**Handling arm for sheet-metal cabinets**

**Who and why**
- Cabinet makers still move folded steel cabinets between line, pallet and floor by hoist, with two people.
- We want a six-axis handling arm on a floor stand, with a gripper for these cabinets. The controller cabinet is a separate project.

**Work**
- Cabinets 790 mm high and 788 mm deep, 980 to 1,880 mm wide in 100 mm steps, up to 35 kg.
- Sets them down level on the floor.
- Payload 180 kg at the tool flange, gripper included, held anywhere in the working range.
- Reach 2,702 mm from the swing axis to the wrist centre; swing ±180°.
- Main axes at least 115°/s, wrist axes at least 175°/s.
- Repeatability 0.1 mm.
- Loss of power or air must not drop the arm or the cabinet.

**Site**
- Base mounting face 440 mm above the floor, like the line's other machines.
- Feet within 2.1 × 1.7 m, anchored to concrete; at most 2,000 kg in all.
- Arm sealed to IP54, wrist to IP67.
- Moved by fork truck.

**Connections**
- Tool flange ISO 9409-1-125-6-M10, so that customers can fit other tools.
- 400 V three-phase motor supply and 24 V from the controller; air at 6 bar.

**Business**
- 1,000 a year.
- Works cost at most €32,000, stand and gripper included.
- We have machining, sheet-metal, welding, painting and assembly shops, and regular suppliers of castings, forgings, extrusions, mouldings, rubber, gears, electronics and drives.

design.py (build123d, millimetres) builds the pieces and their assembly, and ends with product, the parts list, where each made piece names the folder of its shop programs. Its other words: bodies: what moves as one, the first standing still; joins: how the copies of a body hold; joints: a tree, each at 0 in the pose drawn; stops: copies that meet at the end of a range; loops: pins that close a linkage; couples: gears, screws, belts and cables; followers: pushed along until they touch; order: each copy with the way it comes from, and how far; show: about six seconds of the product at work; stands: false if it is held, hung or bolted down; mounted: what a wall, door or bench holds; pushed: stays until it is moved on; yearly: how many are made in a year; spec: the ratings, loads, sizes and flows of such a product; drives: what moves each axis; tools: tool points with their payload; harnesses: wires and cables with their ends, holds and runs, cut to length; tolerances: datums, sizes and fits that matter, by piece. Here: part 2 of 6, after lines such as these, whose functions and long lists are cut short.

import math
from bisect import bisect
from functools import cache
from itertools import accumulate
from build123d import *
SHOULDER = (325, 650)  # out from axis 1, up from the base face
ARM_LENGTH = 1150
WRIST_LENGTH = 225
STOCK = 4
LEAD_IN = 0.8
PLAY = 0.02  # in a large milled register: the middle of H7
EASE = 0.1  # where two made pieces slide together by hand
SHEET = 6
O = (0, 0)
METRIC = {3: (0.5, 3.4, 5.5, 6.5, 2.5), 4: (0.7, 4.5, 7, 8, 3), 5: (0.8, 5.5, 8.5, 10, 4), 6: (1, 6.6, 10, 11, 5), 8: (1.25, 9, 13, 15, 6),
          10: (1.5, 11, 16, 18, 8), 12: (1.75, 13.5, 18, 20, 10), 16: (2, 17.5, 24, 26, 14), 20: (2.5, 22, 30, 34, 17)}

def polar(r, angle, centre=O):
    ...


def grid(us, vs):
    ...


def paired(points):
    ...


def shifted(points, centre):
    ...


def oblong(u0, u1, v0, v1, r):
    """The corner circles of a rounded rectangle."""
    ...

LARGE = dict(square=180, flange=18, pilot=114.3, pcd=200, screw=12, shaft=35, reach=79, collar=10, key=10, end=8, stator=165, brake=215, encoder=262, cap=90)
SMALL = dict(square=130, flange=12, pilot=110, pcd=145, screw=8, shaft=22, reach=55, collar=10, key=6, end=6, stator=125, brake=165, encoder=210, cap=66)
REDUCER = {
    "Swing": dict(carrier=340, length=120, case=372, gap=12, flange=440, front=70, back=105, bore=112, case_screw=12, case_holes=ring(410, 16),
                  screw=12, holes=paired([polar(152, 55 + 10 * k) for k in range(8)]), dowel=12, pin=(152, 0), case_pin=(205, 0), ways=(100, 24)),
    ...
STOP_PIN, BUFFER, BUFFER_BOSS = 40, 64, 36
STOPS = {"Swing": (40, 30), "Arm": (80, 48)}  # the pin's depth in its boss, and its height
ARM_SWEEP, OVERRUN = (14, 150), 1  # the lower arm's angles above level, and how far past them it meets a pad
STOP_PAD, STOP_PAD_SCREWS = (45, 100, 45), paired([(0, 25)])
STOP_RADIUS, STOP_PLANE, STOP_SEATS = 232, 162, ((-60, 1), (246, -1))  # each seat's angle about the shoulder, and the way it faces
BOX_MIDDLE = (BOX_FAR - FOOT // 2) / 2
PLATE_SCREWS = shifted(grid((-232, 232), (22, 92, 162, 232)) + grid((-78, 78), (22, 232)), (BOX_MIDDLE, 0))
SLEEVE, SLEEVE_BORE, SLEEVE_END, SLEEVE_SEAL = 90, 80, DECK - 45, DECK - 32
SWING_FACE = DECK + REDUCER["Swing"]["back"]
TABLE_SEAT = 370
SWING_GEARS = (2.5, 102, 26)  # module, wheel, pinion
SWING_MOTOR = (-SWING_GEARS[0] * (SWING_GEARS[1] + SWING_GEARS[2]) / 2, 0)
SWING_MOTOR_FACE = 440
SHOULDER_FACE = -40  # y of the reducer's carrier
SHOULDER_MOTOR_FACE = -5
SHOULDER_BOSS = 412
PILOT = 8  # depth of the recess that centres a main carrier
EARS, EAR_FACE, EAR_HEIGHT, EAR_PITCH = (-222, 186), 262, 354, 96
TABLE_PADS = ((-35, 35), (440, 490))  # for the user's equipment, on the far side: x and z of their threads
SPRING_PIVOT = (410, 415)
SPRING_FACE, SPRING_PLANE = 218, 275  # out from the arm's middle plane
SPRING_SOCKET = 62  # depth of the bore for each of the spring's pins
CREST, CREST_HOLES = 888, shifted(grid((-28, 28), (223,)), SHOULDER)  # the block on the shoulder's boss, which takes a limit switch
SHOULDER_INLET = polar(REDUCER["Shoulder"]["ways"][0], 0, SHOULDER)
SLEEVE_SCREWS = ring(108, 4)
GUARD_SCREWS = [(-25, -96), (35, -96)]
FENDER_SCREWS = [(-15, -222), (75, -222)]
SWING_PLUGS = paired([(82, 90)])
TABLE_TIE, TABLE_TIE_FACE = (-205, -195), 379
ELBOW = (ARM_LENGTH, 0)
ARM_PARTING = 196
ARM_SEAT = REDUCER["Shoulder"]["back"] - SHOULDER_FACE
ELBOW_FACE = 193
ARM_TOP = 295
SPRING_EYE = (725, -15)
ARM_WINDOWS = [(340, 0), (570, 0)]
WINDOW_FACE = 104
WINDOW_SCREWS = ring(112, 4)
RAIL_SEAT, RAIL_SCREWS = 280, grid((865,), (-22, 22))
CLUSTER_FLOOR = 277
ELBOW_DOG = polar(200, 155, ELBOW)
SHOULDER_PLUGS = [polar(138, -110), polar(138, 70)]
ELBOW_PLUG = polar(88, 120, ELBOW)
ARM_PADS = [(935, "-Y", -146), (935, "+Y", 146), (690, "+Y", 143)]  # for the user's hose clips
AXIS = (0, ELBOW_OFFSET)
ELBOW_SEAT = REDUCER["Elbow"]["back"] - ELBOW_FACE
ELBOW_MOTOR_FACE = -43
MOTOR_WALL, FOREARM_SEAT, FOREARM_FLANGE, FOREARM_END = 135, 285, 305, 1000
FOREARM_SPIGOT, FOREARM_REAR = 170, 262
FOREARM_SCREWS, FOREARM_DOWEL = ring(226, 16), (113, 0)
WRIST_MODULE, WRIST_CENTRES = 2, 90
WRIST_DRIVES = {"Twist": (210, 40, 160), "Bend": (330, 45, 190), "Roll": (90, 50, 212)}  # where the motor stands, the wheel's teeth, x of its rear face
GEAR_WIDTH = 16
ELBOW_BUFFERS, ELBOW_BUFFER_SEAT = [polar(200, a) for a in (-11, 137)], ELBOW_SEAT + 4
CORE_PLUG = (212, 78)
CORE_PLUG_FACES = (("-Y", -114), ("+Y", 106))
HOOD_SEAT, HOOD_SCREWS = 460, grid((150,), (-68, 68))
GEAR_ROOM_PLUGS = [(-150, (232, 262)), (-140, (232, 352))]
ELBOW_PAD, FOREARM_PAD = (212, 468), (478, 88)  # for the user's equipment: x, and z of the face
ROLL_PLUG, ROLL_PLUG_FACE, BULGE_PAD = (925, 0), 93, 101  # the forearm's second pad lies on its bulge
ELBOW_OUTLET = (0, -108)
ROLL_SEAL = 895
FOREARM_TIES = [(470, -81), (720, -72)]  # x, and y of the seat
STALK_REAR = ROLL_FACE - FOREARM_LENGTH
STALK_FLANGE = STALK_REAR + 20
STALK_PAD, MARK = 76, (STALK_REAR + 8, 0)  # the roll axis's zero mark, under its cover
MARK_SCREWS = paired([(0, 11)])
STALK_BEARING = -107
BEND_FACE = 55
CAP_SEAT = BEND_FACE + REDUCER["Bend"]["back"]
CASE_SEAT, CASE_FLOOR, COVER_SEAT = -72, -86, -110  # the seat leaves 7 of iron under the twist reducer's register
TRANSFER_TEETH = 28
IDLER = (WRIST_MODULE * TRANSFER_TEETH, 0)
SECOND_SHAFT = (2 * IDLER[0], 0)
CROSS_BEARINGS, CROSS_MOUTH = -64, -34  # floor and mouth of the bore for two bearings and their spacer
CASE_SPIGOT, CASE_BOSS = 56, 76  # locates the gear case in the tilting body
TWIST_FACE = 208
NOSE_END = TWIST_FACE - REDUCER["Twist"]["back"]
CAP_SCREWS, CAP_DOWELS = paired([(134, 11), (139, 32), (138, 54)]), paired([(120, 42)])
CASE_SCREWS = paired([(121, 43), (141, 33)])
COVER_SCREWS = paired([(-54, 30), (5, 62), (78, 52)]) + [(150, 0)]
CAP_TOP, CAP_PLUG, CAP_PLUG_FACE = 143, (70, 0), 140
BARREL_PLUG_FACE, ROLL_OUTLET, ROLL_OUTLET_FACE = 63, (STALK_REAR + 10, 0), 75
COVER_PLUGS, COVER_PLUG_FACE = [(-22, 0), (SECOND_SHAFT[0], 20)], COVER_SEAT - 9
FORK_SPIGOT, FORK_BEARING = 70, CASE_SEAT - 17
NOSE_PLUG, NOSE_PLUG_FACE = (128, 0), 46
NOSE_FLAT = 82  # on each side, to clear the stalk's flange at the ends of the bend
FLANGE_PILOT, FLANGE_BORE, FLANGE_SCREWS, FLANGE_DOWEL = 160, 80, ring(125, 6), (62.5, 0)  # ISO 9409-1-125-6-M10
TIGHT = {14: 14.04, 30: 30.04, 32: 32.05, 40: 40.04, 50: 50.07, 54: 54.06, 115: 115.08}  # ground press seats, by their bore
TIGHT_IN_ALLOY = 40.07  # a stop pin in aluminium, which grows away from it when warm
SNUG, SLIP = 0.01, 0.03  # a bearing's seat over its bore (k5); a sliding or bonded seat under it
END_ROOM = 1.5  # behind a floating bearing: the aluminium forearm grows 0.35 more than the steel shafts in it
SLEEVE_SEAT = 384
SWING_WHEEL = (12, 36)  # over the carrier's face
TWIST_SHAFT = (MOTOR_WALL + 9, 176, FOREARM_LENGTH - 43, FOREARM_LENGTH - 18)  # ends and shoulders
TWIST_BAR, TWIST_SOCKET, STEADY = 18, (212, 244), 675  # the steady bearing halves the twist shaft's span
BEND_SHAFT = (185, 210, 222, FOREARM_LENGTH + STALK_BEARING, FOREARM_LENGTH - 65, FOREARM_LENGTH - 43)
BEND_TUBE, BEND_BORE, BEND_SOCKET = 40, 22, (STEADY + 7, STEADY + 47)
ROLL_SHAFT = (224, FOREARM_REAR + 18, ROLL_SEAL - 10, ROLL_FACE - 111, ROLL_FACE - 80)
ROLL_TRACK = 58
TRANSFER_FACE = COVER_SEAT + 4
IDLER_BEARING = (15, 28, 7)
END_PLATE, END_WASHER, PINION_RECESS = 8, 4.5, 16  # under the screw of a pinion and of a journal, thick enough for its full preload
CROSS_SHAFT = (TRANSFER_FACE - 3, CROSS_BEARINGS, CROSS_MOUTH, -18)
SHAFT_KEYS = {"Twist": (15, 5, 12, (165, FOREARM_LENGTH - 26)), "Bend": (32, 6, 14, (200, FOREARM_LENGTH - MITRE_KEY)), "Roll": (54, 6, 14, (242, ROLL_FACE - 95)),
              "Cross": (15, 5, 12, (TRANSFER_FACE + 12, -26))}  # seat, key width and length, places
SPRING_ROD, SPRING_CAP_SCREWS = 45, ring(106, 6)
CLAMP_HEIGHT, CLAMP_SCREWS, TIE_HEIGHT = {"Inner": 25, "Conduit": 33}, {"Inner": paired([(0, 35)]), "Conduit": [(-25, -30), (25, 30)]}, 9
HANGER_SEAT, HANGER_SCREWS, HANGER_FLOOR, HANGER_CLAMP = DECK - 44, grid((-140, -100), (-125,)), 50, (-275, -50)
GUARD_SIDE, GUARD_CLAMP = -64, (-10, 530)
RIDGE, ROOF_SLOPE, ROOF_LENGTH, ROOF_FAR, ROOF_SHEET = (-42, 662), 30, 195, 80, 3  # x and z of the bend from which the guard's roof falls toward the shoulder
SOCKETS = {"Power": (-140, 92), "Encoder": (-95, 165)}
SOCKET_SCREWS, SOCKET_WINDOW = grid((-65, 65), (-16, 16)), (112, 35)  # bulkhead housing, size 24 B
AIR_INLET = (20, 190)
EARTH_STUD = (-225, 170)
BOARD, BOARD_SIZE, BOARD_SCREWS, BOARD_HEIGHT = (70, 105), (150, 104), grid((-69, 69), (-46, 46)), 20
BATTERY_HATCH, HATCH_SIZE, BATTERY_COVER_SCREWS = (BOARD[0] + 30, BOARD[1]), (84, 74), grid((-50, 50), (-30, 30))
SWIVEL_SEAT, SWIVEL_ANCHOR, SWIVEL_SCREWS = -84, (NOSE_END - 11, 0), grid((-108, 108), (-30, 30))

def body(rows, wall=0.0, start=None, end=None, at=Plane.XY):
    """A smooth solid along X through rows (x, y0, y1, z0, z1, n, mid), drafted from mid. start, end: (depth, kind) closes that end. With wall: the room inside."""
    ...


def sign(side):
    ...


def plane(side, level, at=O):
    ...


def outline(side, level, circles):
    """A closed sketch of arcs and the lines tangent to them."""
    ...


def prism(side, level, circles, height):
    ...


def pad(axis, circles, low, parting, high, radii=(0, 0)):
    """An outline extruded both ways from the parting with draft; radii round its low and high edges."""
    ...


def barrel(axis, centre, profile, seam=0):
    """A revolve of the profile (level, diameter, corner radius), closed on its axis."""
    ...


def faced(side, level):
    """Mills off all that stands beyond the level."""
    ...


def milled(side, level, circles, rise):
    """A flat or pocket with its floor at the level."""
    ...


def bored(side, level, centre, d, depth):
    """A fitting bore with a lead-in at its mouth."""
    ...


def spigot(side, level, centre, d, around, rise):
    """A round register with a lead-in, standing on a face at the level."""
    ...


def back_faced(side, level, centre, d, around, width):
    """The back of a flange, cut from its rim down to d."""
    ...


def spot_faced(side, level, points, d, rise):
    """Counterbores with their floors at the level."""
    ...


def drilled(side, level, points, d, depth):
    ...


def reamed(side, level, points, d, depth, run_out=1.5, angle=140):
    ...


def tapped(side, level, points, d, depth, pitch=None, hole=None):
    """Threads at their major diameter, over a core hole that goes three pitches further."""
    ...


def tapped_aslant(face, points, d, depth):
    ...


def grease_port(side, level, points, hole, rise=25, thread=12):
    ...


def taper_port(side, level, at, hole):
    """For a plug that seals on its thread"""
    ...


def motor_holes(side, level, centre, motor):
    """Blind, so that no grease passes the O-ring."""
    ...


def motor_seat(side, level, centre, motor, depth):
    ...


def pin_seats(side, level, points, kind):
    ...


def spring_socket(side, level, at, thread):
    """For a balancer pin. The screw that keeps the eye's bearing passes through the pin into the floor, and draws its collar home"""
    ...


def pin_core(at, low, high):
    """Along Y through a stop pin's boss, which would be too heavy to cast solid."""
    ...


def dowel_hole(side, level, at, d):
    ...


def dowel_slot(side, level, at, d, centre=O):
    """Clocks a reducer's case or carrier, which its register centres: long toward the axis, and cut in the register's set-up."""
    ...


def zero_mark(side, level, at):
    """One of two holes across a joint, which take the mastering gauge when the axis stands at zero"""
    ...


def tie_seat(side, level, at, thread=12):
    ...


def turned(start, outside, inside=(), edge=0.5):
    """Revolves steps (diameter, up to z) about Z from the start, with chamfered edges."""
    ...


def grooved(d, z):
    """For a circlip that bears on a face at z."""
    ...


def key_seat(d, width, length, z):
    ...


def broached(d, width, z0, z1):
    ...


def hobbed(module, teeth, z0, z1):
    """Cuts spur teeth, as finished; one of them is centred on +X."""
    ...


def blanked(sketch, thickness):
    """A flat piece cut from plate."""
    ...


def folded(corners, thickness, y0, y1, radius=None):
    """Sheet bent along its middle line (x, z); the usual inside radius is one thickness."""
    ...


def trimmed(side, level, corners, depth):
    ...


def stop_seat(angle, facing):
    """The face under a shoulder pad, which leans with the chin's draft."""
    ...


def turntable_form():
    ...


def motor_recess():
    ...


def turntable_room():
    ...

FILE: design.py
def make_turntable():
    swing, shoulder = REDUCER["Swing"], REDUCER["Shoulder"]
    with BuildPart() as table:
        add(turntable_form())
        add(turntable_room(), mode=Mode.SUBTRACT)
        add(motor_recess(), mode=Mode.SUBTRACT)
        # Underside: carrier pilot, gear room, bearing seat and the sleeve's bore
        milled("-Z", SWING_FACE - PILOT, [(0, 0, 215)], 12)
        bored("-Z", SWING_FACE - PILOT, O, swing["carrier"] + PLAY, PILOT)
        dowel_slot("-Z", SWING_FACE, swing["pin"], swing["dowel"])
        milled("-Z", SWING_FACE + 38, [(0, 0, 134)], 38)
        bored("-Z", SWING_FACE + 38, O, 140 + 2 * PLAY, 16)  # G7: the turntable slides over the bearing
        milled("-Z", SWING_FACE + 56, [(0, 0, 65)], 2)
        bored("-Z", SWING_FACE + 56, O, SLEEVE, 19)
        # Top: swing motor, sleeve, carrier bolts, guards
        milled("+Z", SWING_MOTOR_FACE, oblong(SWING_MOTOR[0] - 102, SWING_MOTOR[0] + 102, -100, 100, 12), 9)
        motor_seat("+Z", SWING_MOTOR_FACE, SWING_MOTOR, LARGE, 6)
        milled("+Z", SLEEVE_SEAT, [(0, 0, 63)], 6)
        tapped("+Z", SLEEVE_SEAT, SLEEVE_SCREWS, 5, 12)
        spot_faced("+Z", TABLE_SEAT, swing["holes"], 20, 20)
        drilled("+Z", TABLE_SEAT, swing["holes"], 13.5, TABLE_SEAT - SWING_FACE + 1)
        milled("+Z", TABLE_SEAT + 3, oblong(-52, 62, -115, -67, 11), 6)
        milled("+Z", TABLE_SEAT + 3, oblong(-45, 105, -275, -195, 11), 10)
        tapped("+Z", TABLE_SEAT + 3, GUARD_SCREWS + FENDER_SCREWS, 8, 16)
        grease_port("+Z", TABLE_SEAT + 3, SWING_PLUGS, 30, 6)
        tie_seat("+Z", TABLE_TIE_FACE, TABLE_TIE)
        # Arm side: the pilots of carrier and motor, spring pin, stop pads
        milled("-Y", SHOULDER_FACE - PILOT, [(*SHOULDER, 166)], 6)
        bored("-Y", SHOULDER_FACE - PILOT, SHOULDER, shoulder["carrier"] + PLAY, PILOT)
        bored("-Y", SHOULDER_FACE, SHOULDER, LARGE["pilot"], SHOULDER_MOTOR_FACE + 1 - SHOULDER_FACE)
        dowel_slot("-Y", SHOULDER_FACE, shoulder["pin"], shoulder["dowel"], SHOULDER)
        milled("-Y", -SPRING_FACE, [(*SPRING_PIVOT, 84)], 6)
        spring_socket("-Y", -SPRING_FACE, SPRING_PIVOT, 25)
        for stop in STOP_SEATS:
            tapped_aslant(stop_seat(*stop), STOP_PAD_SCREWS, 8, 14)
        drilled("-Y", SHOULDER_FACE - PILOT, CREST_HOLES, 9, 54)
        # Motor side
        milled("+Y", SHOULDER_MOTOR_FACE, [(*SHOULDER, 150)], 6)
        motor_holes("+Y", SHOULDER_MOTOR_FACE, SHOULDER, LARGE)
        drilled("+Y", SHOULDER_MOTOR_FACE, shifted(shoulder["holes"], SHOULDER), 17.5, 36)
        grease_port("+Y", SHOULDER_MOTOR_FACE - 1, [SHOULDER_INLET], 35, 2)
        zero_mark("+X", 319, (0, 300))
        zero_mark("+X", SHOULDER[0] + SHOULDER_BOSS / 2, (-25, SHOULDER[1]))
        for side in ("-Y", "+Y"):
            faced(side, sign(side) * EAR_FACE)
            tapped(side, sign(side) * EAR_FACE, [(x + s * EAR_PITCH / 2, EAR_HEIGHT) for x in EARS for s in (-1, 1)], 16, 31)
        tapped("+Y", EAR_FACE, grid(*TABLE_PADS), 8, 12)
    return table.part


# x, half width, inner face, outer face
ARM = [(x, -half, half, inner, outer, (fullness, 6), ARM_PARTING) for x, half, inner, outer, fullness in (
    (20, 190, 112, 217, 6), (200, 168, 103, 217, 6), (400, 147, 100, 219, 6), (560, 137, 100, 232, 4.5), (700, 133, 112, 268, 3.4), (820, 132, 148, 298, 3),
    (930, 135, 177, 304, 3), (1020, 144, 180, 291, 3.2), (1130, 156, 184, 284, 4))]
ARM_ROOM = [(x, -half, half, inner, outer, 4, (inner + outer) / 2) for x, half, inner, outer in (
    (120, 156, 121, 203), (212, 148, 117, 203), (400, 130, 114, 203), (560, 120, 114, 203), (680, 116, 125, 203), (772, 112, 149, 203))]


def stop_wedge(angle, facing, tail):
    """Its face covers the pad whose seat lies at this angle from the arm; it runs out into the arm's flank at the tail."""
    width, length, height = STOP_PAD
    corners = [polar(facing * (height + back), angle + 90, polar(r, angle)) for r, back in ((170, 7), (STOP_RADIUS + width / 2 - 4, 7), (STOP_RADIUS + width / 2 - 6, 18))] + [tail]
    return pad("Z", [(*p, 8) for p in corners[::facing]], STOP_PLANE - length / 2, ARM_PARTING, STOP_PLANE + length / 2 + 2, (2, 2))


@cache
def lower_arm_form():
    with BuildPart() as form:
        add(body(ARM))
        add(barrel("Z", O, [(ARM_SEAT - STOCK, 391), (ARM_PARTING, 396), (SPRING_FACE + 2, 394, 16)], seam=180))
        add(pad("Z", [(*ELBOW, 162), (ARM_LENGTH - 210, 0, 60)], ELBOW_FACE - PILOT - STOCK, ARM_PARTING, ARM_TOP, (0, 30)))  # the elbow's boss runs out into the arm
        add([stop_wedge(angle - limit + facing * OVERRUN, facing, tail) for (angle, facing), limit, tail in zip(STOP_SEATS, ARM_SWEEP, ((200, -142), (150, 152)))])
        add(pad("Z", [(*ELBOW_DOG, 27)], 135, ARM_PARTING, 225, (4, 8)))
        add([pad("Z", oblong(x - 18, x + 18, *sorted((y, 0.85 * y)), 5), ARM_PARTING - 13, ARM_PARTING, ARM_PARTING + 20, (3, 3)) for x, _, y in ARM_PADS])
        # The scoop in which the gas spring swings
        x, y = SPRING_EYE
        fan = [[(x, y, 78 + flare), (x - 370, y + 150, 78 + flare), (x - 370, y - 150, 78 + flare)] for flare in (0, 22)]
        scoop = Solid.make_loft([outline("Z", z, circles) for z, circles in zip((SPRING_FACE + 2, ARM_TOP + 30), fan)], ruled=True)
        add(scoop.fillet(10, scoop.edges().group_by(Axis.Z)[0]), mode=Mode.SUBTRACT)
    return form.part


@cache
def lower_arm_openings():
    """Windows and pockets in the inner face."""
    clover = pad("Z", [(*ELBOW, 72)], 140, ARM_PARTING, ARM_TOP - 18, (0, 15)) + [pad("Z", [(*polar(72, a, ELBOW), 49)], 140, ARM_PARTING, ARM_TOP - 22, (0, 12)) for a in (0, 120, 240)]
    hub = pad("Z", [(0, 0, REDUCER["Shoulder"]["case"] / 2 - 3)], ARM_SEAT - 45, ARM_SEAT + 63, ARM_SEAT + 63, (0, 3))
    pocket = pad("Z", oblong(826, 1008, -92, 92, 45), 105, ARM_PARTING, 257, (0, 26)) - prism("+Z", 100, [(*ELBOW_DOG, 30)], 170)
    return [hub, *(pad("Z", [(*at, 45)], 55, 140, 140) for at in ARM_WINDOWS), clover, pocket,
            *(pad("Z", [(*polar(144, a + b, ELBOW), 9) for b in (-12, 12)], 140, ARM_PARTING, 250) for a in (60, 300))]


@cache
def lower_arm_room():
    with BuildPart() as room:
        add(body(ARM_ROOM, start=(20, "flat"), end=(15, "flat")))
        add(pad("Z", [(*SPRING_EYE, 40)], 100, 170, 220) + pad("Z", oblong(SPRING_EYE[0], 790, SPRING_EYE[1] - 14, SPRING_EYE[1] + 14, 5), 100, 170, 220), mode=Mode.SUBTRACT)  # boss of the spring's pin
        add(pad("Z", [(0, 0, 196)], 100, 160, 220), mode=Mode.SUBTRACT)
        add(lower_arm_openings())
    return room.part


def make_lower_arm():
    shoulder, elbow = REDUCER["Shoulder"], REDUCER["Elbow"]
    with BuildPart() as arm:
        add(lower_arm_form())
        add(lower_arm_room(), mode=Mode.SUBTRACT)
        # Inner face: both reducers in one set-up
        milled("-Z", ARM_SEAT, [(0, 0, 200)], 12)
        bored("-Z", ARM_SEAT, O, shoulder["case"] + PLAY, 66)
        dowel_slot("-Z", ARM_SEAT, shoulder["case_pin"], shoulder["dowel"])
        milled("-Z", ELBOW_FACE - PILOT, [(*ELBOW, 168)], 10)
        bored("-Z", ELBOW_FACE - PILOT, ELBOW, elbow["carrier"] + PLAY, PILOT)
        dowel_slot("-Z", ELBOW_FACE, elbow["pin"], elbow["dowel"], ELBOW)
        for at in ARM_WINDOWS:
            milled("-Z", WINDOW_FACE, [(*at, 66)], 6)
            tapped("-Z", WINDOW_FACE, shifted(WINDOW_SCREWS, at), 5, 18)
        # Outer face
        spot_faced("+Z", ARM_PARTING + 4, shoulder["case_holes"], 20, 22)
        drilled("+Z", ARM_PARTING + 4, shoulder["case_holes"], 13.5, ARM_PARTING + 5 - ARM_SEAT)
        for a in (60, 180, 300):
            milled("+Z", CLUSTER_FLOOR, [(*polar(r, a + b, ELBOW), 13) for r, b in ((110, -20), (111, -7), (111, 7), (110, 20), (87, 9), (87, -9))], 26)
        drilled("+Z", CLUSTER_FLOOR, shifted(elbow["holes"], ELBOW), 13.5, CLUSTER_FLOOR - ELBOW_FACE + 1)
        milled("+Z", SPRING_FACE, [(*SPRING_EYE, 42)], 5)
        spring_socket("+Z", SPRING_FACE, SPRING_EYE, 22)
        milled("+Z", RAIL_SEAT, oblong(825, 893, -48, 48, 11), 36)
        tapped("+Z", RAIL_SEAT, RAIL_SCREWS, 8, 17)
        grease_port("+Z", SPRING_FACE - 5, SHOULDER_PLUGS, 40, 10)
        grease_port("+Z", ARM_TOP - 4, [ELBOW_PLUG], 28, 8)
        zero_mark("-Y", -197, (0, ARM_SEAT + 25))
        zero_mark("+Y", 162, (ARM_LENGTH, ARM_PARTING + 15))
        for x, side, y in ARM_PADS:
            tapped(side, y, [(x, ARM_PARTING + 3)], 8, 12)
    return arm.part


# x, bottom, top, half width, fullness
GEAR_BOX = [(x, low, high, -half, half, n, 0) for x, low, high, half, n in (
    (MOTOR_WALL - 12, 176, 466, 156, 6), (170, 176, 466, 156, 6), (205, 170, 460, 153, 4.2), (238, 166, 454, 144, 2.8), (265, 165, 442, 138, 2.2), (FOREARM_SEAT + 12, 165, 435, 135, 2))]
GEAR_ROOM = [(x, low, high, -half, half, n, 0) for x, low, high, half, n in (
    (MOTOR_WALL + 20, 188, 440, 142, 4.6), (200, 186, 444, 140, 4.2), (236, 184, 440, 128, 2.7), (FOREARM_REAR - 12, 187, 429, 120, 2.3))]
NECK = [(0, 0, 166), (100, 90, 183), (246, 215, 34), (178, 215, 34), (132, 170, -12)]


@cache
def elbow_form():
    with BuildPart() as form:
        add(body(GEAR_BOX, at=Plane.XZ) & pad("Y", oblong(MOTOR_WALL - 7, FOREARM_SEAT + 5.8, 100, 520, 10), -170, 0, 170))
        add(pad("Y", NECK, -118, 0, 110, (28, 28)))
        add(barrel("Y", O, [(ELBOW_SEAT - STOCK, 323), (-60, 327)], seam=180))
        add(pad("Y", [(*ELBOW_BUFFERS[0], BUFFER_BOSS + 2)], ELBOW_SEAT, 0, 0))
        add(pad("Y", [(*ELBOW_BUFFERS[1], BUFFER_BOSS + 2), (*polar(135, 137), 48)], ELBOW_SEAT, 0, 12, (0, 6)))
        add(pad("Y", [(255, 462, 22), (222, 432, 22), (258, 425, 22)], -14, 0, 14, (5, 5)))  # lifting eye
        add(pad("Y", oblong(ELBOW_PAD[0] - 22, ELBOW_PAD[0] + 22, 425, ELBOW_PAD[1] + 3, 6), -64, 0, 64, (5, 5)))
        level, (x, z) = GEAR_ROOM_PLUGS[0]
        add([pad("Y", [(x, z, 19)], level - 2, -120, -120, (3, 0)), pad("Y", [(x, z, 12), (x, z - 70, 12)], level + 8, -85, -85, (7, 0))])  # the drain's boss, and its rib to the neck
        add(barrel("Y", O, [(-140, 264), (ELBOW_SEAT + 54, 260, 6)], seam=180), mode=Mode.SUBTRACT)
    return form.part


def elbow_openings():
    """For the forearm, the core plugs, the elbow motor and the stop pins."""
    return [barrel("X", AXIS, [(240, FOREARM_SPIGOT - 8), (400, FOREARM_SPIGOT - 8), (412, 10)]), pad("Y", [(*CORE_PLUG, 30)], -160, 0, 150),
            barrel("Y", O, [(ELBOW_MOTOR_FACE + STOCK, 284, 6), (105, 292), (150, 289)], seam=180), *(pin_core(at, -160, high) for at, high in zip(ELBOW_BUFFERS, (-15, 40)))]


@cache
def elbow_room():
    with BuildPart() as room:
        add(pad("Y", [(100, 90, 168)], -105, 0, 97, (16, 16)) & pad("Y", oblong(156, 300, -70, 172, 14), -120, 0, 120))
        add(pad("Y", [(112, 130, 16), (180, 60, 16), (180, 130, 16)], -105, 0, 97, (10, 10)))
        add(barrel("Y", O, [(-130, 326), (-100, 326), (-85, 306), (130, 314)], seam=180), mode=Mode.SUBTRACT)
        add(pad("Y", [(*ELBOW_BUFFERS[0], BUFFER_BOSS)], -130, -130, -35, (0, 8)), mode=Mode.SUBTRACT)
        add([body(GEAR_ROOM, at=Plane.XZ), *elbow_openings()])
    return room.part


def make_elbow_housing():
    elbow = REDUCER["Elbow"]
    with BuildPart() as housing:
        add(elbow_form())
        add(elbow_room(), mode=Mode.SUBTRACT)
        milled("-Y", ELBOW_SEAT, [(0, 0, 168)], 6)
        bored("-Y", ELBOW_SEAT, O, elbow["case"] + PLAY, 58)
        bored("-Y", ELBOW_SEAT + 58, O, LARGE["pilot"], 28)
        tapped("-Y", ELBOW_SEAT, elbow["case_holes"], 12, 28, hole=32)
        dowel_slot("-Y", ELBOW_SEAT, elbow["case_pin"], elbow["dowel"])
        spot_faced("-Y", ELBOW_BUFFER_SEAT, ELBOW_BUFFERS, BUFFER + 8, 6)
        pin_seats("-Y", ELBOW_BUFFER_SEAT, ELBOW_BUFFERS, "Arm")
        for level, at in GEAR_ROOM_PLUGS:
            grease_port("-Y", level, [at], -level - 115, 15, 21)
        spot_faced("-Y", 16, [(255, 464)], 20, 32)
        milled("+Y", ELBOW_MOTOR_FACE, [(0, 0, 124)], 6)
        motor_holes("+Y", ELBOW_MOTOR_FACE, O, LARGE)
        grease_port("+Y", ELBOW_MOTOR_FACE - 1, [ELBOW_OUTLET], 28, 2)
        for side, level in CORE_PLUG_FACES:
            milled(side, level, [(*CORE_PLUG, 36)], 6)
            bored(side, level, CORE_PLUG, 60, 8)
        milled("+X", FOREARM_SEAT, [(*AXIS, 165)], 7)
        bored("+X", FOREARM_SEAT, AXIS, FOREARM_SPIGOT + PLAY, 36)
        tapped("+X", FOREARM_SEAT, shifted(FOREARM_SCREWS, AXIS), 10, 25, hole=28)
        dowel_hole("+X", FOREARM_SEAT, *shifted([FOREARM_DOWEL], AXIS), 12)
        spot_faced("+X", MOTOR_WALL + 18, [AXIS], 44, 5)
        bored("+X", MOTOR_WALL + 18, AXIS, 32, 9 + END_ROOM)  # floating bearing of the twist shaft
        milled("-X", MOTOR_WALL, oblong(-170, 170, 189, 480, 11), 10)
        for angle, _, _ in WRIST_DRIVES.values():
            motor_seat("-X", MOTOR_WALL, polar(WRIST_CENTRES, angle, AXIS), SMALL, 23)
        milled("+Z", HOOD_SEAT, oblong(115, 172, -95, 95, 11), 8)
        tapped("+Z", HOOD_SEAT, HOOD_SCREWS, 6, 12)
        spot_faced("+Z", ELBOW_PAD[1], paired([(ELBOW_PAD[0], 46)]), 24, 4)
        tapped("+Z", ELBOW_PAD[1], paired([(ELBOW_PAD[0], 46)]), 8, 14)
        zero_mark("-X", -164, (-75, 0))
    return housing.part


@cache
def forearm_form():
    x, z = FOREARM_PAD
    with BuildPart() as form:
        add(barrel("X", O, [(FOREARM_REAR - 6, 76), (FOREARM_REAR - 1.5, FOREARM_SPIGOT + 8), (FOREARM_SEAT - 9, FOREARM_SPIGOT + 8), (FOREARM_SEAT - 3, 252), (FOREARM_FLANGE + 2, 252),
                            (FOREARM_FLANGE + 9, 172, 14), (495, 166, 20), (510, 152, 20), (872, 148, 12), (886, 194, 12), (FOREARM_END + 2, 194), (FOREARM_END + 6, 140)]))
        add(pad("Y", oblong(x - 18, x + 18, 70, z + 2, 5), -32, 0, 32, (4, 4)))
        add(pad("Y", [(FOREARM_FLANGE - 4, 76, 5), (x - 16, 76, 5), (x - 16, z - 6, 5), (FOREARM_FLANGE - 4, z + 5, 5)], -11, 0, 11, (4, 4)))  # rib from the flange to the pad
        add(pad("Y", oblong(880, FOREARM_END - 2, 82, BULGE_PAD + 2.5, 5), -30, 0, 30, (4, 4)))
    return form.part


@cache
def forearm_room():
    return barrel("X", O, [(FOREARM_REAR - 76, 10), (FOREARM_REAR - 70, 80), (300, 80, 10), (330, 138, 20), (480, 138, 20), (510, 124, 20), (ROLL_SEAL - 23, 122, 10),
                           (ROLL_SEAL - 7, 80, 3), (ROLL_SEAL + 12, 80, 3), (ROLL_SEAL + 22, 144, 8), (FOREARM_END + 70, 144), (FOREARM_END + 80, 10)])


def make_forearm():
    roll = REDUCER["Roll"]
    with BuildPart() as forearm:
        add(forearm_form())
        add(forearm_room(), mode=Mode.SUBTRACT)
        faced("-X", FOREARM_REAR)
        spigot("-X", FOREARM_SEAT, O, FOREARM_SPIGOT - EASE, 262, FOREARM_SEAT - FOREARM_REAR)
        bored("-X", FOREARM_REAR, O, 90, 18)  # bearing of the roll shaft
        back_faced("-X", FOREARM_FLANGE, O, 204, 252, 10)
        drilled("-X", FOREARM_SEAT, FOREARM_SCREWS, 11, 22)
        reamed("-X", FOREARM_SEAT, [FOREARM_DOWEL], 12, 21)
        faced("+X", FOREARM_END)
        bored("+X", FOREARM_END, O, roll["case"], 54)
        spot_faced("+X", ROLL_SEAL + 11, [O], 100, 6)
        bored("+X", ROLL_SEAL + 11, O, 90, 11)  # lip seal, which keeps the grease at the reducer
        tapped("+X", FOREARM_END, roll["case_holes"], 8, 20)
        dowel_hole("+X", FOREARM_END, roll["case_pin"], roll["dowel"])
        zero_mark("-Y", -97, (FOREARM_END - 15, 0))
        for side in ("-Z", "+Z"):
            grease_port(side, sign(side) * ROLL_PLUG_FACE, [ROLL_PLUG], 30, 11)
        for x, y in FOREARM_TIES:
            tie_seat("-Y", y, (x, 0), 14)
        milled("+Z", FOREARM_PAD[1], oblong(FOREARM_PAD[0] - 24, FOREARM_PAD[0] + 24, -40, 40, 11), 3)
        tapped("+Z", FOREARM_PAD[1], paired([(FOREARM_PAD[0], 20)]), 6, 11)
        milled("+Z", BULGE_PAD, oblong(870, FOREARM_END + 8, -38, 38, 11), 4)
        tapped("+Z", BULGE_PAD, paired([(904, 14)]), 6, 11)
    return forearm.part


@cache
def wrist_housing_form():
    with BuildPart() as form:
        add(barrel("X", O, [(STALK_REAR - 9, 70), (STALK_REAR - 5.5, 149), (STALK_FLANGE, 149), (STALK_FLANGE + 2, 100, 2), (-10, 100)], seam=90))
        add(barrel("Z", O, [(FORK_BEARING - 5.8, 10), (FORK_BEARING - 2, 78), (CASE_SEAT + 1, 78), (CASE_SEAT + 5, 126, 8), (BEND_FACE - 26, 126, 8), (BEND_FACE - 14, 149, 4),
                            (BEND_FACE + 4.5, 149), (BEND_FACE + 9, 80)]))
        add(pad("Y", oblong(STALK_REAR - 6, STALK_FLANGE - 0.5, 62, STALK_PAD + 2.5, 2), -17, 0, 17))
    return form.part


@cache
def wrist_housing_room():
    with BuildPart() as room:
        add(barrel("X", O, [(STALK_REAR - 65, 10), (STALK_REAR - 60, 73), (-22, 73, 4)], seam=90))
        add(barrel("Z", O, [(-31, 84, 6), (BEND_FACE + 55, 84), (BEND_FACE + 61, 10)]))
    return room.part


def make_wrist_housing():
    roll, bend = REDUCER["Roll"], REDUCER["Bend"]
    with BuildPart() as housing:
        add(wrist_housing_form())
        add(wrist_housing_room(), mode=Mode.SUBTRACT)
        faced("-X", STALK_REAR - 4)
        bored("-X", STALK_REAR - 4, O, roll["carrier"] + PLAY, 4)
        bored("-X", STALK_REAR, O, 80, STALK_BEARING + 21 - STALK_REAR)
        tapped("-X", STALK_REAR, roll["holes"], 8, 24, hole=26)
        dowel_hole("-X", STALK_REAR, roll["pin"], roll["dowel"])
        drilled("-X", STALK_REAR, [(roll["ways"][0] + 1, 0)], 10, 15)  # leads the roll reducer's grease to its outlet
        milled("+Z", BEND_FACE + 3, [(0, 0, 80)], 7)
        bored("+Z", BEND_FACE + 3, O, bend["carrier"] + PLAY, 3)
        tapped("+Z", BEND_FACE, bend["holes"], 10, 18)
        dowel_slot("+Z", BEND_FACE, bend["pin"], bend["dowel"])
        milled("+Z", CROSS_MOUTH, [(0, 0, 27)], 5)
        bored("+Z", CROSS_MOUTH, O, 42, CROSS_MOUTH - CROSS_BEARINGS)
        faced("-Z", FORK_BEARING)
        spigot("-Z", CASE_SEAT + 1, O, FORK_SPIGOT, 100, CASE_SEAT + 1 - FORK_BEARING)
        spot_faced("-Z", CROSS_BEARINGS + 1, [O], 35, CROSS_BEARINGS + 1 - FORK_BEARING)
        for side in ("-Y", "+Y"):
            taper_port(side, sign(side) * BARREL_PLUG_FACE, O, 26)
        taper_port("+Y", ROLL_OUTLET_FACE, ROLL_OUTLET, ROLL_OUTLET_FACE - roll["ways"][0] - 1)
        milled("+Z", STALK_PAD, oblong(STALK_REAR - 14, STALK_FLANGE + 10, -28, 28, 11), 3)
        zero_mark("+Z", STALK_PAD, MARK)
        tapped("+Z", STALK_PAD, shifted(MARK_SCREWS, MARK), 4, 8)
        zero_mark("-Y", -63, (0, -45))
    return housing.part


WEDGE = [(SECOND_SHAFT[0] + 3, 0, 35), (138, -50, 19), (138, 50, 19)]  # clears the stalk at both ends of the bend


@cache
def tilting_body_form():
    with BuildPart() as form:
        add(prism("+Z", CASE_SEAT - 10, WEDGE, CAP_SEAT - CASE_SEAT + 20))
        add(barrel("Z", SECOND_SHAFT, [(CASE_SEAT - 10, CASE_BOSS), (CROSS_MOUTH + 6, CASE_BOSS, 10), (CROSS_MOUTH + 22, CASE_SPIGOT)]))  # below the stalk's sweep
        add(pad("Y", oblong(60, 156, CASE_SEAT - 5, CAP_SEAT + 5, 3), -80, 0, 80), mode=Mode.INTERSECT)
        add(barrel("X", O, [(104, 50), (148, 176, 25), (NOSE_END + 2, 172), (NOSE_END + 6, 121)], seam=90))
    return form.part


@cache
def tilting_body_room():
    return barrel("X", O, [(NOSE_END - 33, 123, 5), (NOSE_END + 60, 123), (NOSE_END + 68, 10)], seam=90)


def make_tilting_body():
    twist = REDUCER["Twist"]
    with BuildPart() as nose:
        add(tilting_body_form())
        add(tilting_body_room(), mode=Mode.SUBTRACT)
        milled("-Z", CASE_SEAT, oblong(65, 162, -85, 85, 11), 20)
        bored("-Z", CASE_SEAT, SECOND_SHAFT, CASE_SPIGOT, CROSS_MOUTH + 2 - CASE_SEAT)
        spot_faced("-Z", 8, [SECOND_SHAFT], 50, 42)
        tapped("-Z", CASE_SEAT, CASE_SCREWS, 8, 19)
        milled("-Z", SWIVEL_SEAT, oblong(150, NOSE_END + 15, -32, 32, 11), 5)  # for the swivel's lug
        tapped("-Z", SWIVEL_SEAT, [SWIVEL_ANCHOR], 6, 12, hole=14)
        milled("+Z", CAP_SEAT, oblong(65, 162, -85, 85, 11), 20)
        milled("+Z", BEND_FACE - 5, [(0, 0, 114)], CAP_SEAT - BEND_FACE + 5)
        tapped("+Z", CAP_SEAT, CAP_SCREWS, 12, 20)
        reamed("+Z", CAP_SEAT, CAP_DOWELS, 10, 10)
        faced("+X", NOSE_END)
        bored("+X", NOSE_END, O, twist["case"] + PLAY, 36)
        spot_faced("+X", SECOND_SHAFT[0] - 6, [O], 49, NOSE_END - 30 - SECOND_SHAFT[0])
        tapped("+X", NOSE_END, twist["case_holes"], 6, 15)
        dowel_slot("+X", NOSE_END, twist["case_pin"], twist["dowel"])
        for side in ("-Y", "+Y"):
            milled(side, sign(side) * NOSE_FLAT, oblong(135, NOSE_END + 15, -40, 40, 11), 7)
            grease_port(side, sign(side) * NOSE_PLUG_FACE, [NOSE_PLUG], 26, 28)
        zero_mark("-Y", -NOSE_FLAT, (NOSE_END - 10, 0))
    return nose.part


@cache
def bend_cap_form():
    with BuildPart() as form:
        add(pad("Z", [(40, 0, 70), (139, -50, 20), (139, 50, 20)], CAP_SEAT - 3, CAP_SEAT - 3, 136))
        split(bisect_by=Plane((98, 0, 130), z_dir=(-0.5, 0, -0.87)))  # the lug slopes down to the nose
        add(barrel("Z", O, [(CAP_SEAT - 3, 226), (138, 222, 14), (CAP_TOP, 120), (CAP_TOP + 5.8, 119.7)], seam=180))  # with a chucking boss
    return form.part


def bend_cap_room():
    return pad("Z", [(0, 0, 87.5)], CAP_SEAT - 33, CAP_SEAT - 3, CAP_SEAT + 52, (0, 3))


def make_bend_cap():
    bend = REDUCER["Bend"]
    with BuildPart() as cap:
        add(bend_cap_form())
        add(bend_cap_room(), mode=Mode.SUBTRACT)
        faced("+Z", CAP_TOP)
        faced("-Z", CAP_SEAT)
        bored("-Z", CAP_SEAT, O, bend["case"] + PLAY, 55)
        tapped("-Z", CAP_SEAT, bend["case_holes"], 8, 18)
        reamed("-Z", CAP_SEAT, CAP_DOWELS, 10, 11)
        dowel_slot("-Z", CAP_SEAT, bend["case_pin"], bend["dowel"])
        spot_faced("+Z", CAP_SEAT + 19, CAP_SCREWS, 20, 30)
        drilled("+Z", CAP_SEAT + 19, CAP_SCREWS, 13.5, 20)
        grease_port("+Z", CAP_PLUG_FACE, [CAP_PLUG], 13, 4)
    return cap.part


GEAR_CASE = [(0, 0, 74), (140, -38, 20), (140, 38, 20)]


@cache
def gear_case_form():
    with BuildPart() as form:
        add(pad("Z", GEAR_CASE, COVER_SEAT - 3, COVER_SEAT - 3, CASE_SEAT + 3))
        add(pad("Z", [(*SECOND_SHAFT, 32)], CASE_SEAT, CASE_SEAT, CROSS_MOUTH + 3))
    return form.part


def make_gear_case():
    with BuildPart() as case:
        add(gear_case_form())
        faced("-Z", COVER_SEAT)
        milled("-Z", CASE_FLOOR, [(0, 0, 43), (*SECOND_SHAFT, 32)], CASE_FLOOR - COVER_SEAT)
        spot_faced("-Z", COVER_SEAT + 10, CASE_SCREWS, 15, 10)
        drilled("-Z", COVER_SEAT + 10, CASE_SCREWS, 9, 29)
        tapped("-Z", COVER_SEAT, COVER_SCREWS, 5, 14)
        faced("+Z", CROSS_MOUTH)
        spigot("+Z", CASE_SEAT, SECOND_SHAFT, CASE_SPIGOT - 0.04, 400, CROSS_MOUTH - CASE_SEAT)
        bored("+Z", CROSS_MOUTH, SECOND_SHAFT, 42, CROSS_MOUTH - CROSS_BEARINGS)
        spot_faced("+Z", CASE_FLOOR - 1, [SECOND_SHAFT], 35, 24)
        bored("+Z", CASE_SEAT, O, 90, CASE_SEAT - FORK_BEARING)  # fork bearing and its lip seal
        reamed("+Z", CASE_SEAT, [IDLER], 12, 15)
        zero_mark("-Y", -75, (0, CASE_FLOOR))
    return case.part


@cache
def gear_cover_form():
    return pad("Z", GEAR_CASE, COVER_SEAT - 12, COVER_SEAT + 3, COVER_SEAT + 3, (7, 0))


def make_gear_cover():
    with BuildPart() as cover:
        add(gear_cover_form())
        faced("+Z", COVER_SEAT)
        spot_faced("+Z", COVER_SEAT - 6, [IDLER], 24, 6)  # over the idler's screw
        spot_faced("-Z", COVER_SEAT - 5, COVER_SCREWS, 10, 8)
        drilled("-Z", COVER_SEAT - 5, COVER_SCREWS, 5.5, 6)
        grease_port("-Z", COVER_PLUG_FACE, COVER_PLUGS, 13, 4)
    return cover.part


@cache
def transport_bracket_form():
    """x out from the turntable's ear, z up from its bolts; the fork of a lift truck passes through the window."""
    with BuildPart() as form:
        add(pad("Y", oblong(-5, 22, -27, 27, 8), -80, 0, 80) & prism("+X", -10, [(s * 45, 0, 28) for s in (-1, 1)], 40))
        add(pad("Y", [(30, 0, 25), (190, -8, 26), (250, 76, 12), (205, 80, 12), (160, 50, -25)], -21, 0, 21, (6, 6)))
        add(pad("Y", oblong(195, 428, 66, 194, 16), -28, 0, 28, (5, 5)))
        add(pad("Y", [(300, 222, 32), (255, 186, 8), (345, 186, 8)], -14, 0, 14, (5, 5)))
        for s in (-1, 1):
            add(pad("Y", oblong(211, 412, 82, 178, 10), min(0, 32 * s), 32 * s, max(0, 32 * s)), mode=Mode.SUBTRACT)
            add(pad("Y", [(300, 220, 18)], min(0, 16 * s), 16 * s, max(0, 16 * s)), mode=Mode.SUBTRACT)
    return form.part


def make_transport_bracket():
    holes = [(s * EAR_PITCH / 2, 0) for s in (-1, 1)]
    with BuildPart() as bracket:
        add(transport_bracket_form())
        faced("-X", 0)
        drilled("-X", 0, holes, 17.5, 23)
        drilled("-Y", -21, [(175, 0)], 22, 43)  # for a lashing hook
        for side in ("-Y", "+Y"):
            milled(side, sign(side) * 30, oblong(18, 44, -42, 42, 11), 44)  # seats of the bolt heads
    return bracket.part



def make_cable_sleeve():
    with BuildPart() as sleeve:
        turned(SLEEVE_END, [(SLEEVE - 0.04, SLEEVE_SEAT), (122, SLEEVE_SEAT + 6)], [(SLEEVE_BORE, SLEEVE_SEAT + 6)], 1.5)
        drilled("+Z", SLEEVE_SEAT + 6, SLEEVE_SCREWS, 5.5, 7)
    return sleeve.part


def make_sleeve_liner():
    """Keeps the twisting harness off the steel."""
    with BuildPart() as liner:
        turned(SLEEVE_END - 4, [(SLEEVE_BORE + 0.18, SLEEVE_SEAT + 6), (94, SLEEVE_SEAT + 12)], [(SLEEVE_BORE - 10, SLEEVE_SEAT + 12)], 2)
    return liner.part

def make_swing_wheel():
    module, teeth, _ = SWING_GEARS
    low, high = SWING_WHEEL
    with BuildPart() as wheel:
        turned(low, [(module * (teeth + 2), high)], [(115, high)])
        broached(115, 10, low, high)
        hobbed(module, teeth, low, high)
    return wheel.part


PINION_END = SWING_MOTOR_FACE - SWING_FACE - SWING_WHEEL[0]


def make_swing_pinion():
    module, _, teeth = SWING_GEARS
    first = PINION_END - (SWING_WHEEL[1] - SWING_WHEEL[0])
    with BuildPart() as pinion:
        turned(LARGE["collar"], [(54, first), (module * (teeth + 2), PINION_END)], [(LARGE["shaft"], PINION_END - PINION_RECESS), (42, PINION_END)])
        broached(LARGE["shaft"], LARGE["key"], LARGE["collar"], PINION_END)
        hobbed(module, teeth, first, PINION_END)
    return pinion.part


def pinion_end(axis):
    return max(WRIST_DRIVES[axis][2] - MOTOR_WALL + GEAR_WIDTH, SMALL["reach"] + 3)


def wrist_pinion(axis):
    _, wheel, x = WRIST_DRIVES[axis]
    teeth, first, end = 2 * WRIST_CENTRES // WRIST_MODULE - wheel, x - MOTOR_WALL, pinion_end(axis)
    with BuildPart() as pinion:
        turned(SMALL["collar"], [(38, first), (WRIST_MODULE * (teeth + 2), first + GEAR_WIDTH)] + [(38, end)] * (end > first + GEAR_WIDTH), [(SMALL["shaft"], end)])
        broached(SMALL["shaft"], SMALL["key"], SMALL["collar"], end)
        hobbed(WRIST_MODULE, teeth, first, first + GEAR_WIDTH)
    return pinion.part


def make_roll_pinion():
    return wrist_pinion("Roll")


def make_bend_pinion():
    return wrist_pinion("Bend")


def make_twist_pinion():
    return wrist_pinion("Twist")


def spur_wheel(teeth, bore, key, hub, length, *bearing_seat):
    with BuildPart() as wheel:
        turned(0, [(WRIST_MODULE * (teeth + 2), GEAR_WIDTH), (hub, length)], [*bearing_seat, (bore, length)])
        broached(bore, key, 0, length)
        hobbed(WRIST_MODULE, teeth, 0, GEAR_WIDTH)
    return wheel.part


def make_roll_wheel():
    return spur_wheel(WRIST_DRIVES["Roll"][1], 54, 6, 67, FOREARM_REAR - WRIST_DRIVES["Roll"][2], (55, ROLL_SHAFT[0] - WRIST_DRIVES["Roll"][2]))


def make_bend_wheel():
    return spur_wheel(WRIST_DRIVES["Bend"][1], 32, 6, 46, BEND_SHAFT[1] - WRIST_DRIVES["Bend"][2])


def make_twist_wheel():
    return spur_wheel(WRIST_DRIVES["Twist"][1], 15, 5, 25, TWIST_SHAFT[1] - TWIST_SHAFT[0] - 9)


def make_transfer_gear():
    return spur_wheel(TRANSFER_TEETH, 15, 5, 26, CROSS_SHAFT[1] - TRANSFER_FACE)


def make_idler_gear():
    """A bearing is pressed in from each side (N7), against a web under the middle of the teeth."""
    _, outside, width = IDLER_BEARING
    with BuildPart() as gear:
        turned(0, [(WRIST_MODULE * (TRANSFER_TEETH + 2), GEAR_WIDTH)], [(outside - 0.02, width), (outside - 3, GEAR_WIDTH - width), (outside - 0.02, GEAR_WIDTH)])
        hobbed(WRIST_MODULE, TRANSFER_TEETH, 0, GEAR_WIDTH)
    return gear.part


def make_idler_pin():
    end = TRANSFER_FACE + 0.2  # so that the washer clamps the inner rings
    with BuildPart() as pin:
        turned(end, [(IDLER_BEARING[0] + SNUG, TRANSFER_FACE + GEAR_WIDTH), (19, CASE_FLOOR), (12.03, CASE_SEAT - 1)])
        tapped("-Z", end, [O], 5, 12)
    return pin.part


def key_seats(shaft, ends=(0, 1)):
    d, width, length, places = SHAFT_KEYS[shaft]
    for k in ends:
        key_seat(d, width, length, places[k])


def make_roll_shaft():
    with BuildPart() as shaft:
        turned(ROLL_SHAFT[0], list(zip((TIGHT[54], 55 + SNUG, 60, ROLL_TRACK, 54 - SLIP), (FOREARM_REAR, *ROLL_SHAFT[1:]))), [(44, ROLL_SHAFT[-1])])
        key_seats("Roll")
    return shaft.part


def make_bend_shaft():
    """The rear length. Its socket takes the steady bearing, and then the spigot of the front length."""
    with BuildPart() as shaft:
        turned(BEND_SHAFT[0], list(zip((32 - SLIP, 35 + SNUG, BEND_TUBE), (*BEND_SHAFT[1:3], BEND_SOCKET[1]))), [(BEND_BORE, STEADY - 1.5), (26, STEADY), (30, BEND_SOCKET[1])])
        grooved(32, WRIST_DRIVES["Bend"][2])
        key_seats("Bend", [0])
    return shaft.part


def make_bend_front_shaft():
    with BuildPart() as shaft:
        turned(BEND_SOCKET[0], list(zip((TIGHT[30], BEND_TUBE, 35 + SNUG, TIGHT[32]), (BEND_SOCKET[1], *BEND_SHAFT[3:]))), [(26, BEND_SOCKET[0] + 1.5), (BEND_BORE, BEND_SHAFT[-1])])
        key_seats("Bend", [1])
    return shaft.part


def make_twist_shaft():
    """On three bearings it whirls at 5,800 rpm together with the bend shaft, and runs up to 4,900. Its front half slides through the steady bearing (g6)."""
    with BuildPart() as shaft:
        turned(TWIST_SOCKET[0], list(zip((TIGHT[14], TWIST_BAR, 16.99, 15 + SNUG), (TWIST_SOCKET[1], STEADY - END_ROOM, *TWIST_SHAFT[2:]))), edge=0.3)
        key_seats("Twist", [1])
        tapped("+Z", TWIST_SHAFT[3], [O], 5, 11)
    return shaft.part


def make_rear_journal():  # pressed on the twist shaft, which with it would be too long for the lathe
    with BuildPart() as journal:
        turned(TWIST_SHAFT[0], [(15 + SNUG, TWIST_SHAFT[1]), (BEND_BORE - 2, TWIST_SOCKET[1])])
        key_seats("Twist", [0])
        reamed("+Z", TWIST_SOCKET[1], [O], 14, TWIST_SOCKET[1] - TWIST_SOCKET[0] + 1, angle=118)
    return journal.part


def make_cross_shaft():
    with BuildPart() as shaft:
        turned(CROSS_SHAFT[0], list(zip((15 - SLIP, 20 + SNUG, 15 + SNUG), CROSS_SHAFT[1:])))
        grooved(15, TRANSFER_FACE)
        key_seats("Cross")
        tapped("+Z", CROSS_SHAFT[3], [O], 5, 11)
    return shaft.part


def plain_ring(outside, bore, length, edge=0.5):
    with BuildPart() as piece:
        turned(0, [(outside, length)], [(bore, length)], edge)
    return piece.part


def make_outer_spacer():
    return plain_ring(79.9, 71, STALK_BEARING - STALK_REAR)


def make_inner_spacer():
    return plain_ring(44, 35.1, BEND_SHAFT[4] - BEND_SHAFT[3] - 21)


def make_cross_spacer():
    return plain_ring(26, 20.1, CROSS_MOUTH - CROSS_BEARINGS - 24, 0.3)


def stop_pin(d, depth, height):
    with BuildPart() as pin:
        turned(-depth, [(d, height)], edge=1.5)
        tapped("+Z", height, [O], 10, 18)  # for a puller
    return pin.part


def make_swing_stop_pin():
    return stop_pin(TIGHT[STOP_PIN], *STOPS["Swing"])


def make_arm_stop_pin():
    return stop_pin(TIGHT_IN_ALLOY, *STOPS["Arm"])


def make_stop_bush():
    with BuildPart() as bush:
        turned(0, [(25.7, 26), (40, 30)], [(16.5, 30)])
    return bush.part


def make_balancer_pin():
    foot, head = SPRING_FACE - SPRING_SOCKET + 2, SPRING_PLANE + 20
    with BuildPart() as pin:
        turned(foot, [(TIGHT[50], SPRING_FACE), (76, SPRING_PLANE - 36), (57, SPRING_PLANE - 20), (50 + SNUG, head)], edge=1)
        drilled("+Z", head, [O], 13.5, head - foot + 1)
    return pin.part


def make_balancer_cap():
    with BuildPart() as cap:
        turned(-14.8, [(79.8, 0), (124, 12)], edge=1)  # the spigot keeps the bearing's outer ring
        spot_faced("-Z", -4, [O], 72, 11)
        spot_faced("-Z", 6, [O], 26, 10)
        spot_faced("+Z", 6, SPRING_CAP_SCREWS, 10, 6)
        drilled("+Z", 6, SPRING_CAP_SCREWS, 5.5, 7)
    return cap.part


def make_tool_flange():
    """z from the tool face."""
    seat, twist = TWIST_FACE - WRIST_LENGTH, REDUCER["Twist"]
    with BuildPart() as flange:
        turned(seat - 3, [(FLANGE_PILOT - 0.03, 0)], [(twist["carrier"], seat), (FLANGE_BORE, 0)], LEAD_IN)
        spot_faced("+Z", -9, twist["holes"], 15, 9)
        drilled("+Z", -9, twist["holes"], 9, 9)
        tapped("+Z", 0, FLANGE_SCREWS, 10, 23)
        reamed("+Z", 0, [FLANGE_DOWEL], 10, 10)
        dowel_slot("-Z", seat, twist["pin"], twist["dowel"])
        zero_mark("-X", -FLANGE_PILOT / 2, (0, -11))
    return flange.part


def pinion_plate(motor, outside, pilot):
    """Centred in the pinion's bore; its screw draws the pinion against the collar of the motor's shaft."""
    with BuildPart() as plate:
        turned(-pilot, [(motor["shaft"] - EASE, 0), (outside, END_PLATE)], edge=0.3)
        drilled("+Z", END_PLATE, [O], METRIC[motor["end"]][1], END_PLATE + pilot + 0.5)
    return plate.part


def make_swing_pinion_washer():
    return pinion_plate(LARGE, 40, 8)


def make_pinion_washer():
    return pinion_plate(SMALL, 32, 2)


def make_idler_washer():
    with BuildPart() as washer:
        turned(0, [(20, END_WASHER)], edge=0.3)
        drilled("+Z", END_WASHER, [O], 5.5, END_WASHER + 0.5)
    return washer.part


def make_balancer_washer():
    with BuildPart() as washer:
        with BuildSketch(mode=Mode.PRIVATE) as blank:
            Circle(62 / 2)
            Circle(13.5 / 2, mode=Mode.SUBTRACT)
        blanked(blank.sketch, 5)
    return washer.part


# ---- Sheet metal

def make_arm_cover():
    with BuildPart() as cover:
        with BuildSketch(mode=Mode.PRIVATE) as blank:
            Circle(64)
            with Locations(*WINDOW_SCREWS):
                Circle(2.75, mode=Mode.SUBTRACT)
        blanked(blank.sketch, 3)
    return cover.part


def make_mark_cover():
    with BuildPart() as cover:
        with BuildSketch(mode=Mode.PRIVATE) as blank:
            RectangleRounded(18, 32, 2)
            with Locations(*MARK_SCREWS):
                Circle(2.25, mode=Mode.SUBTRACT)
        blanked(blank.sketch, 2)
    return cover.part


def make_connector_plate():
    with BuildPart() as plate:
        with BuildSketch(mode=Mode.PRIVATE) as blank:
            with Locations((BOX_MIDDLE, 127)):
                RectangleRounded(486, 232, 8)
            with Locations(*PLATE_SCREWS):
                Circle(3.3, mode=Mode.SUBTRACT)
            with Locations(*SOCKETS.values()):
                RectangleRounded(*SOCKET_WINDOW, 3, mode=Mode.SUBTRACT)
            with Locations(BATTERY_HATCH):
                RectangleRounded(*HATCH_SIZE, 5, mode=Mode.SUBTRACT)
            with Locations(AIR_INLET):
                Circle(8.25, mode=Mode.SUBTRACT)
        blanked(blank.sketch, SHEET)
        tapped("+Z", SHEET, [p for at in SOCKETS.values() for p in shifted(SOCKET_SCREWS, at)], 4, SHEET + 2)
        tapped("+Z", SHEET, shifted(BATTERY_COVER_SCREWS, BATTERY_HATCH) + [EARTH_STUD], 5, SHEET + 2)
        drilled("+Z", SHEET, shifted(BOARD_SCREWS, BOARD), 4.2, SHEET + 1)
    return plate.part


def make_battery_cover():
    """The cells lie right behind it, and are changed with the board and its plugs in place."""
    with BuildPart() as cover:
        with BuildSketch(mode=Mode.PRIVATE) as blank:
            RectangleRounded(HATCH_SIZE[0] + 32, HATCH_SIZE[1] + 28, 6)
            with Locations(*BATTERY_COVER_SCREWS):
                Circle(2.75, mode=Mode.SUBTRACT)
        blanked(blank.sketch, 3)
    return cover.part


def clamp_holes(kind, side, level, centre, turn=0, sheet=SHEET):
    """Threads for a clamp that stands on this face, turned about its middle."""
    spots = [(plane(side, level, centre).location * Rot(Z=turn) * Pos(*p)).position for p in CLAMP_SCREWS[kind]]
    tapped(side, level, [tuple(round(c, 6) for axis, c in zip("XYZ", p) if axis != side[1]) for p in spots], 6, sheet + 2.5)


def make_harness_hanger():
    """Hangs under the base's deck; x across the robot, y to its rear."""
    web, top, rear = HANGER_SCREWS[0][1] + 20, HANGER_SEAT - SHEET / 2, 20 - HANGER_CLAMP[0]
    with BuildPart() as hanger:
        folded([(web - 32, top), (web, top), (web, HANGER_FLOOR - SHEET / 2), (HANGER_CLAMP[1] + 45, HANGER_FLOOR - SHEET / 2)], SHEET, 88, rear)
        trimmed("-X", -150, [(152, 180), (152, 143), (rear, 80), (rear + 5, 80), (rear + 5, 180)], 60)
        trimmed("-X", -150, [(80, 40), (80, 130), (88, 115), (rear - 45, 62), (rear - 45, 40)], 160)
        drilled("+Z", HANGER_SEAT, [(y, -x) for x, y in HANGER_SCREWS], 6.6, SHEET + 1)
        clamp_holes("Inner", "+Z", HANGER_FLOOR, (HANGER_CLAMP[1], -HANGER_CLAMP[0]), -90)
    return hanger.part


def roof_level(x):
    """Of its underside, where it falls."""
    return RIDGE[1] - (x - RIDGE[0]) * math.tan(math.radians(ROOF_SLOPE))


def make_harness_guard():
    """Screens the sleeve's mouth from the lower arm, and reaches under the shoulder's reducer; x across the robot, y to its rear."""
    seat, rear, front = TABLE_SEAT + 3, 66, 190
    with BuildPart() as guard:
        folded([(-110, seat + SHEET / 2), (GUARD_SIDE - SHEET / 2, seat + SHEET / 2), (GUARD_SIDE - SHEET / 2, RIDGE[1])], SHEET, -front, rear)
        trimmed("-X", -120, [(-x, roof_level(x)) for x in (RIDGE[0] + 4, front + 10)] + [(-front - 10, RIDGE[1]), (4 - RIDGE[0], RIDGE[1])], 200)
        trimmed("-X", -120, [(-56, 360), (-56, 392), (-front - 10, 392), (-front - 10, 360)], 60)
        trimmed("-X", -120, [(46, 360), (46, 392), (rear + 4, 416), (rear + 4, 360)], 60)
        drilled("-Z", seat, [(y, -x) for x, y in GUARD_SCREWS], 9, SHEET + 1)
        clamp_holes("Inner", "+X", GUARD_SIDE, (-GUARD_CLAMP[0], GUARD_CLAMP[1]), 90)
    return guard.part


def make_guard_roof():
    """Welded on the guard's upper edge; it sheds what falls toward the sleeve."""
    bend = (RIDGE[0] + ROOF_SHEET / 2 * math.tan(math.radians(ROOF_SLOPE / 2)), RIDGE[1] + ROOF_SHEET / 2)
    with BuildPart() as roof:
        folded([(bend[0] - 30, bend[1]), bend, polar(ROOF_LENGTH, -ROOF_SLOPE, bend)], ROOF_SHEET, GUARD_SIDE - SHEET, ROOF_FAR)
    return roof.part
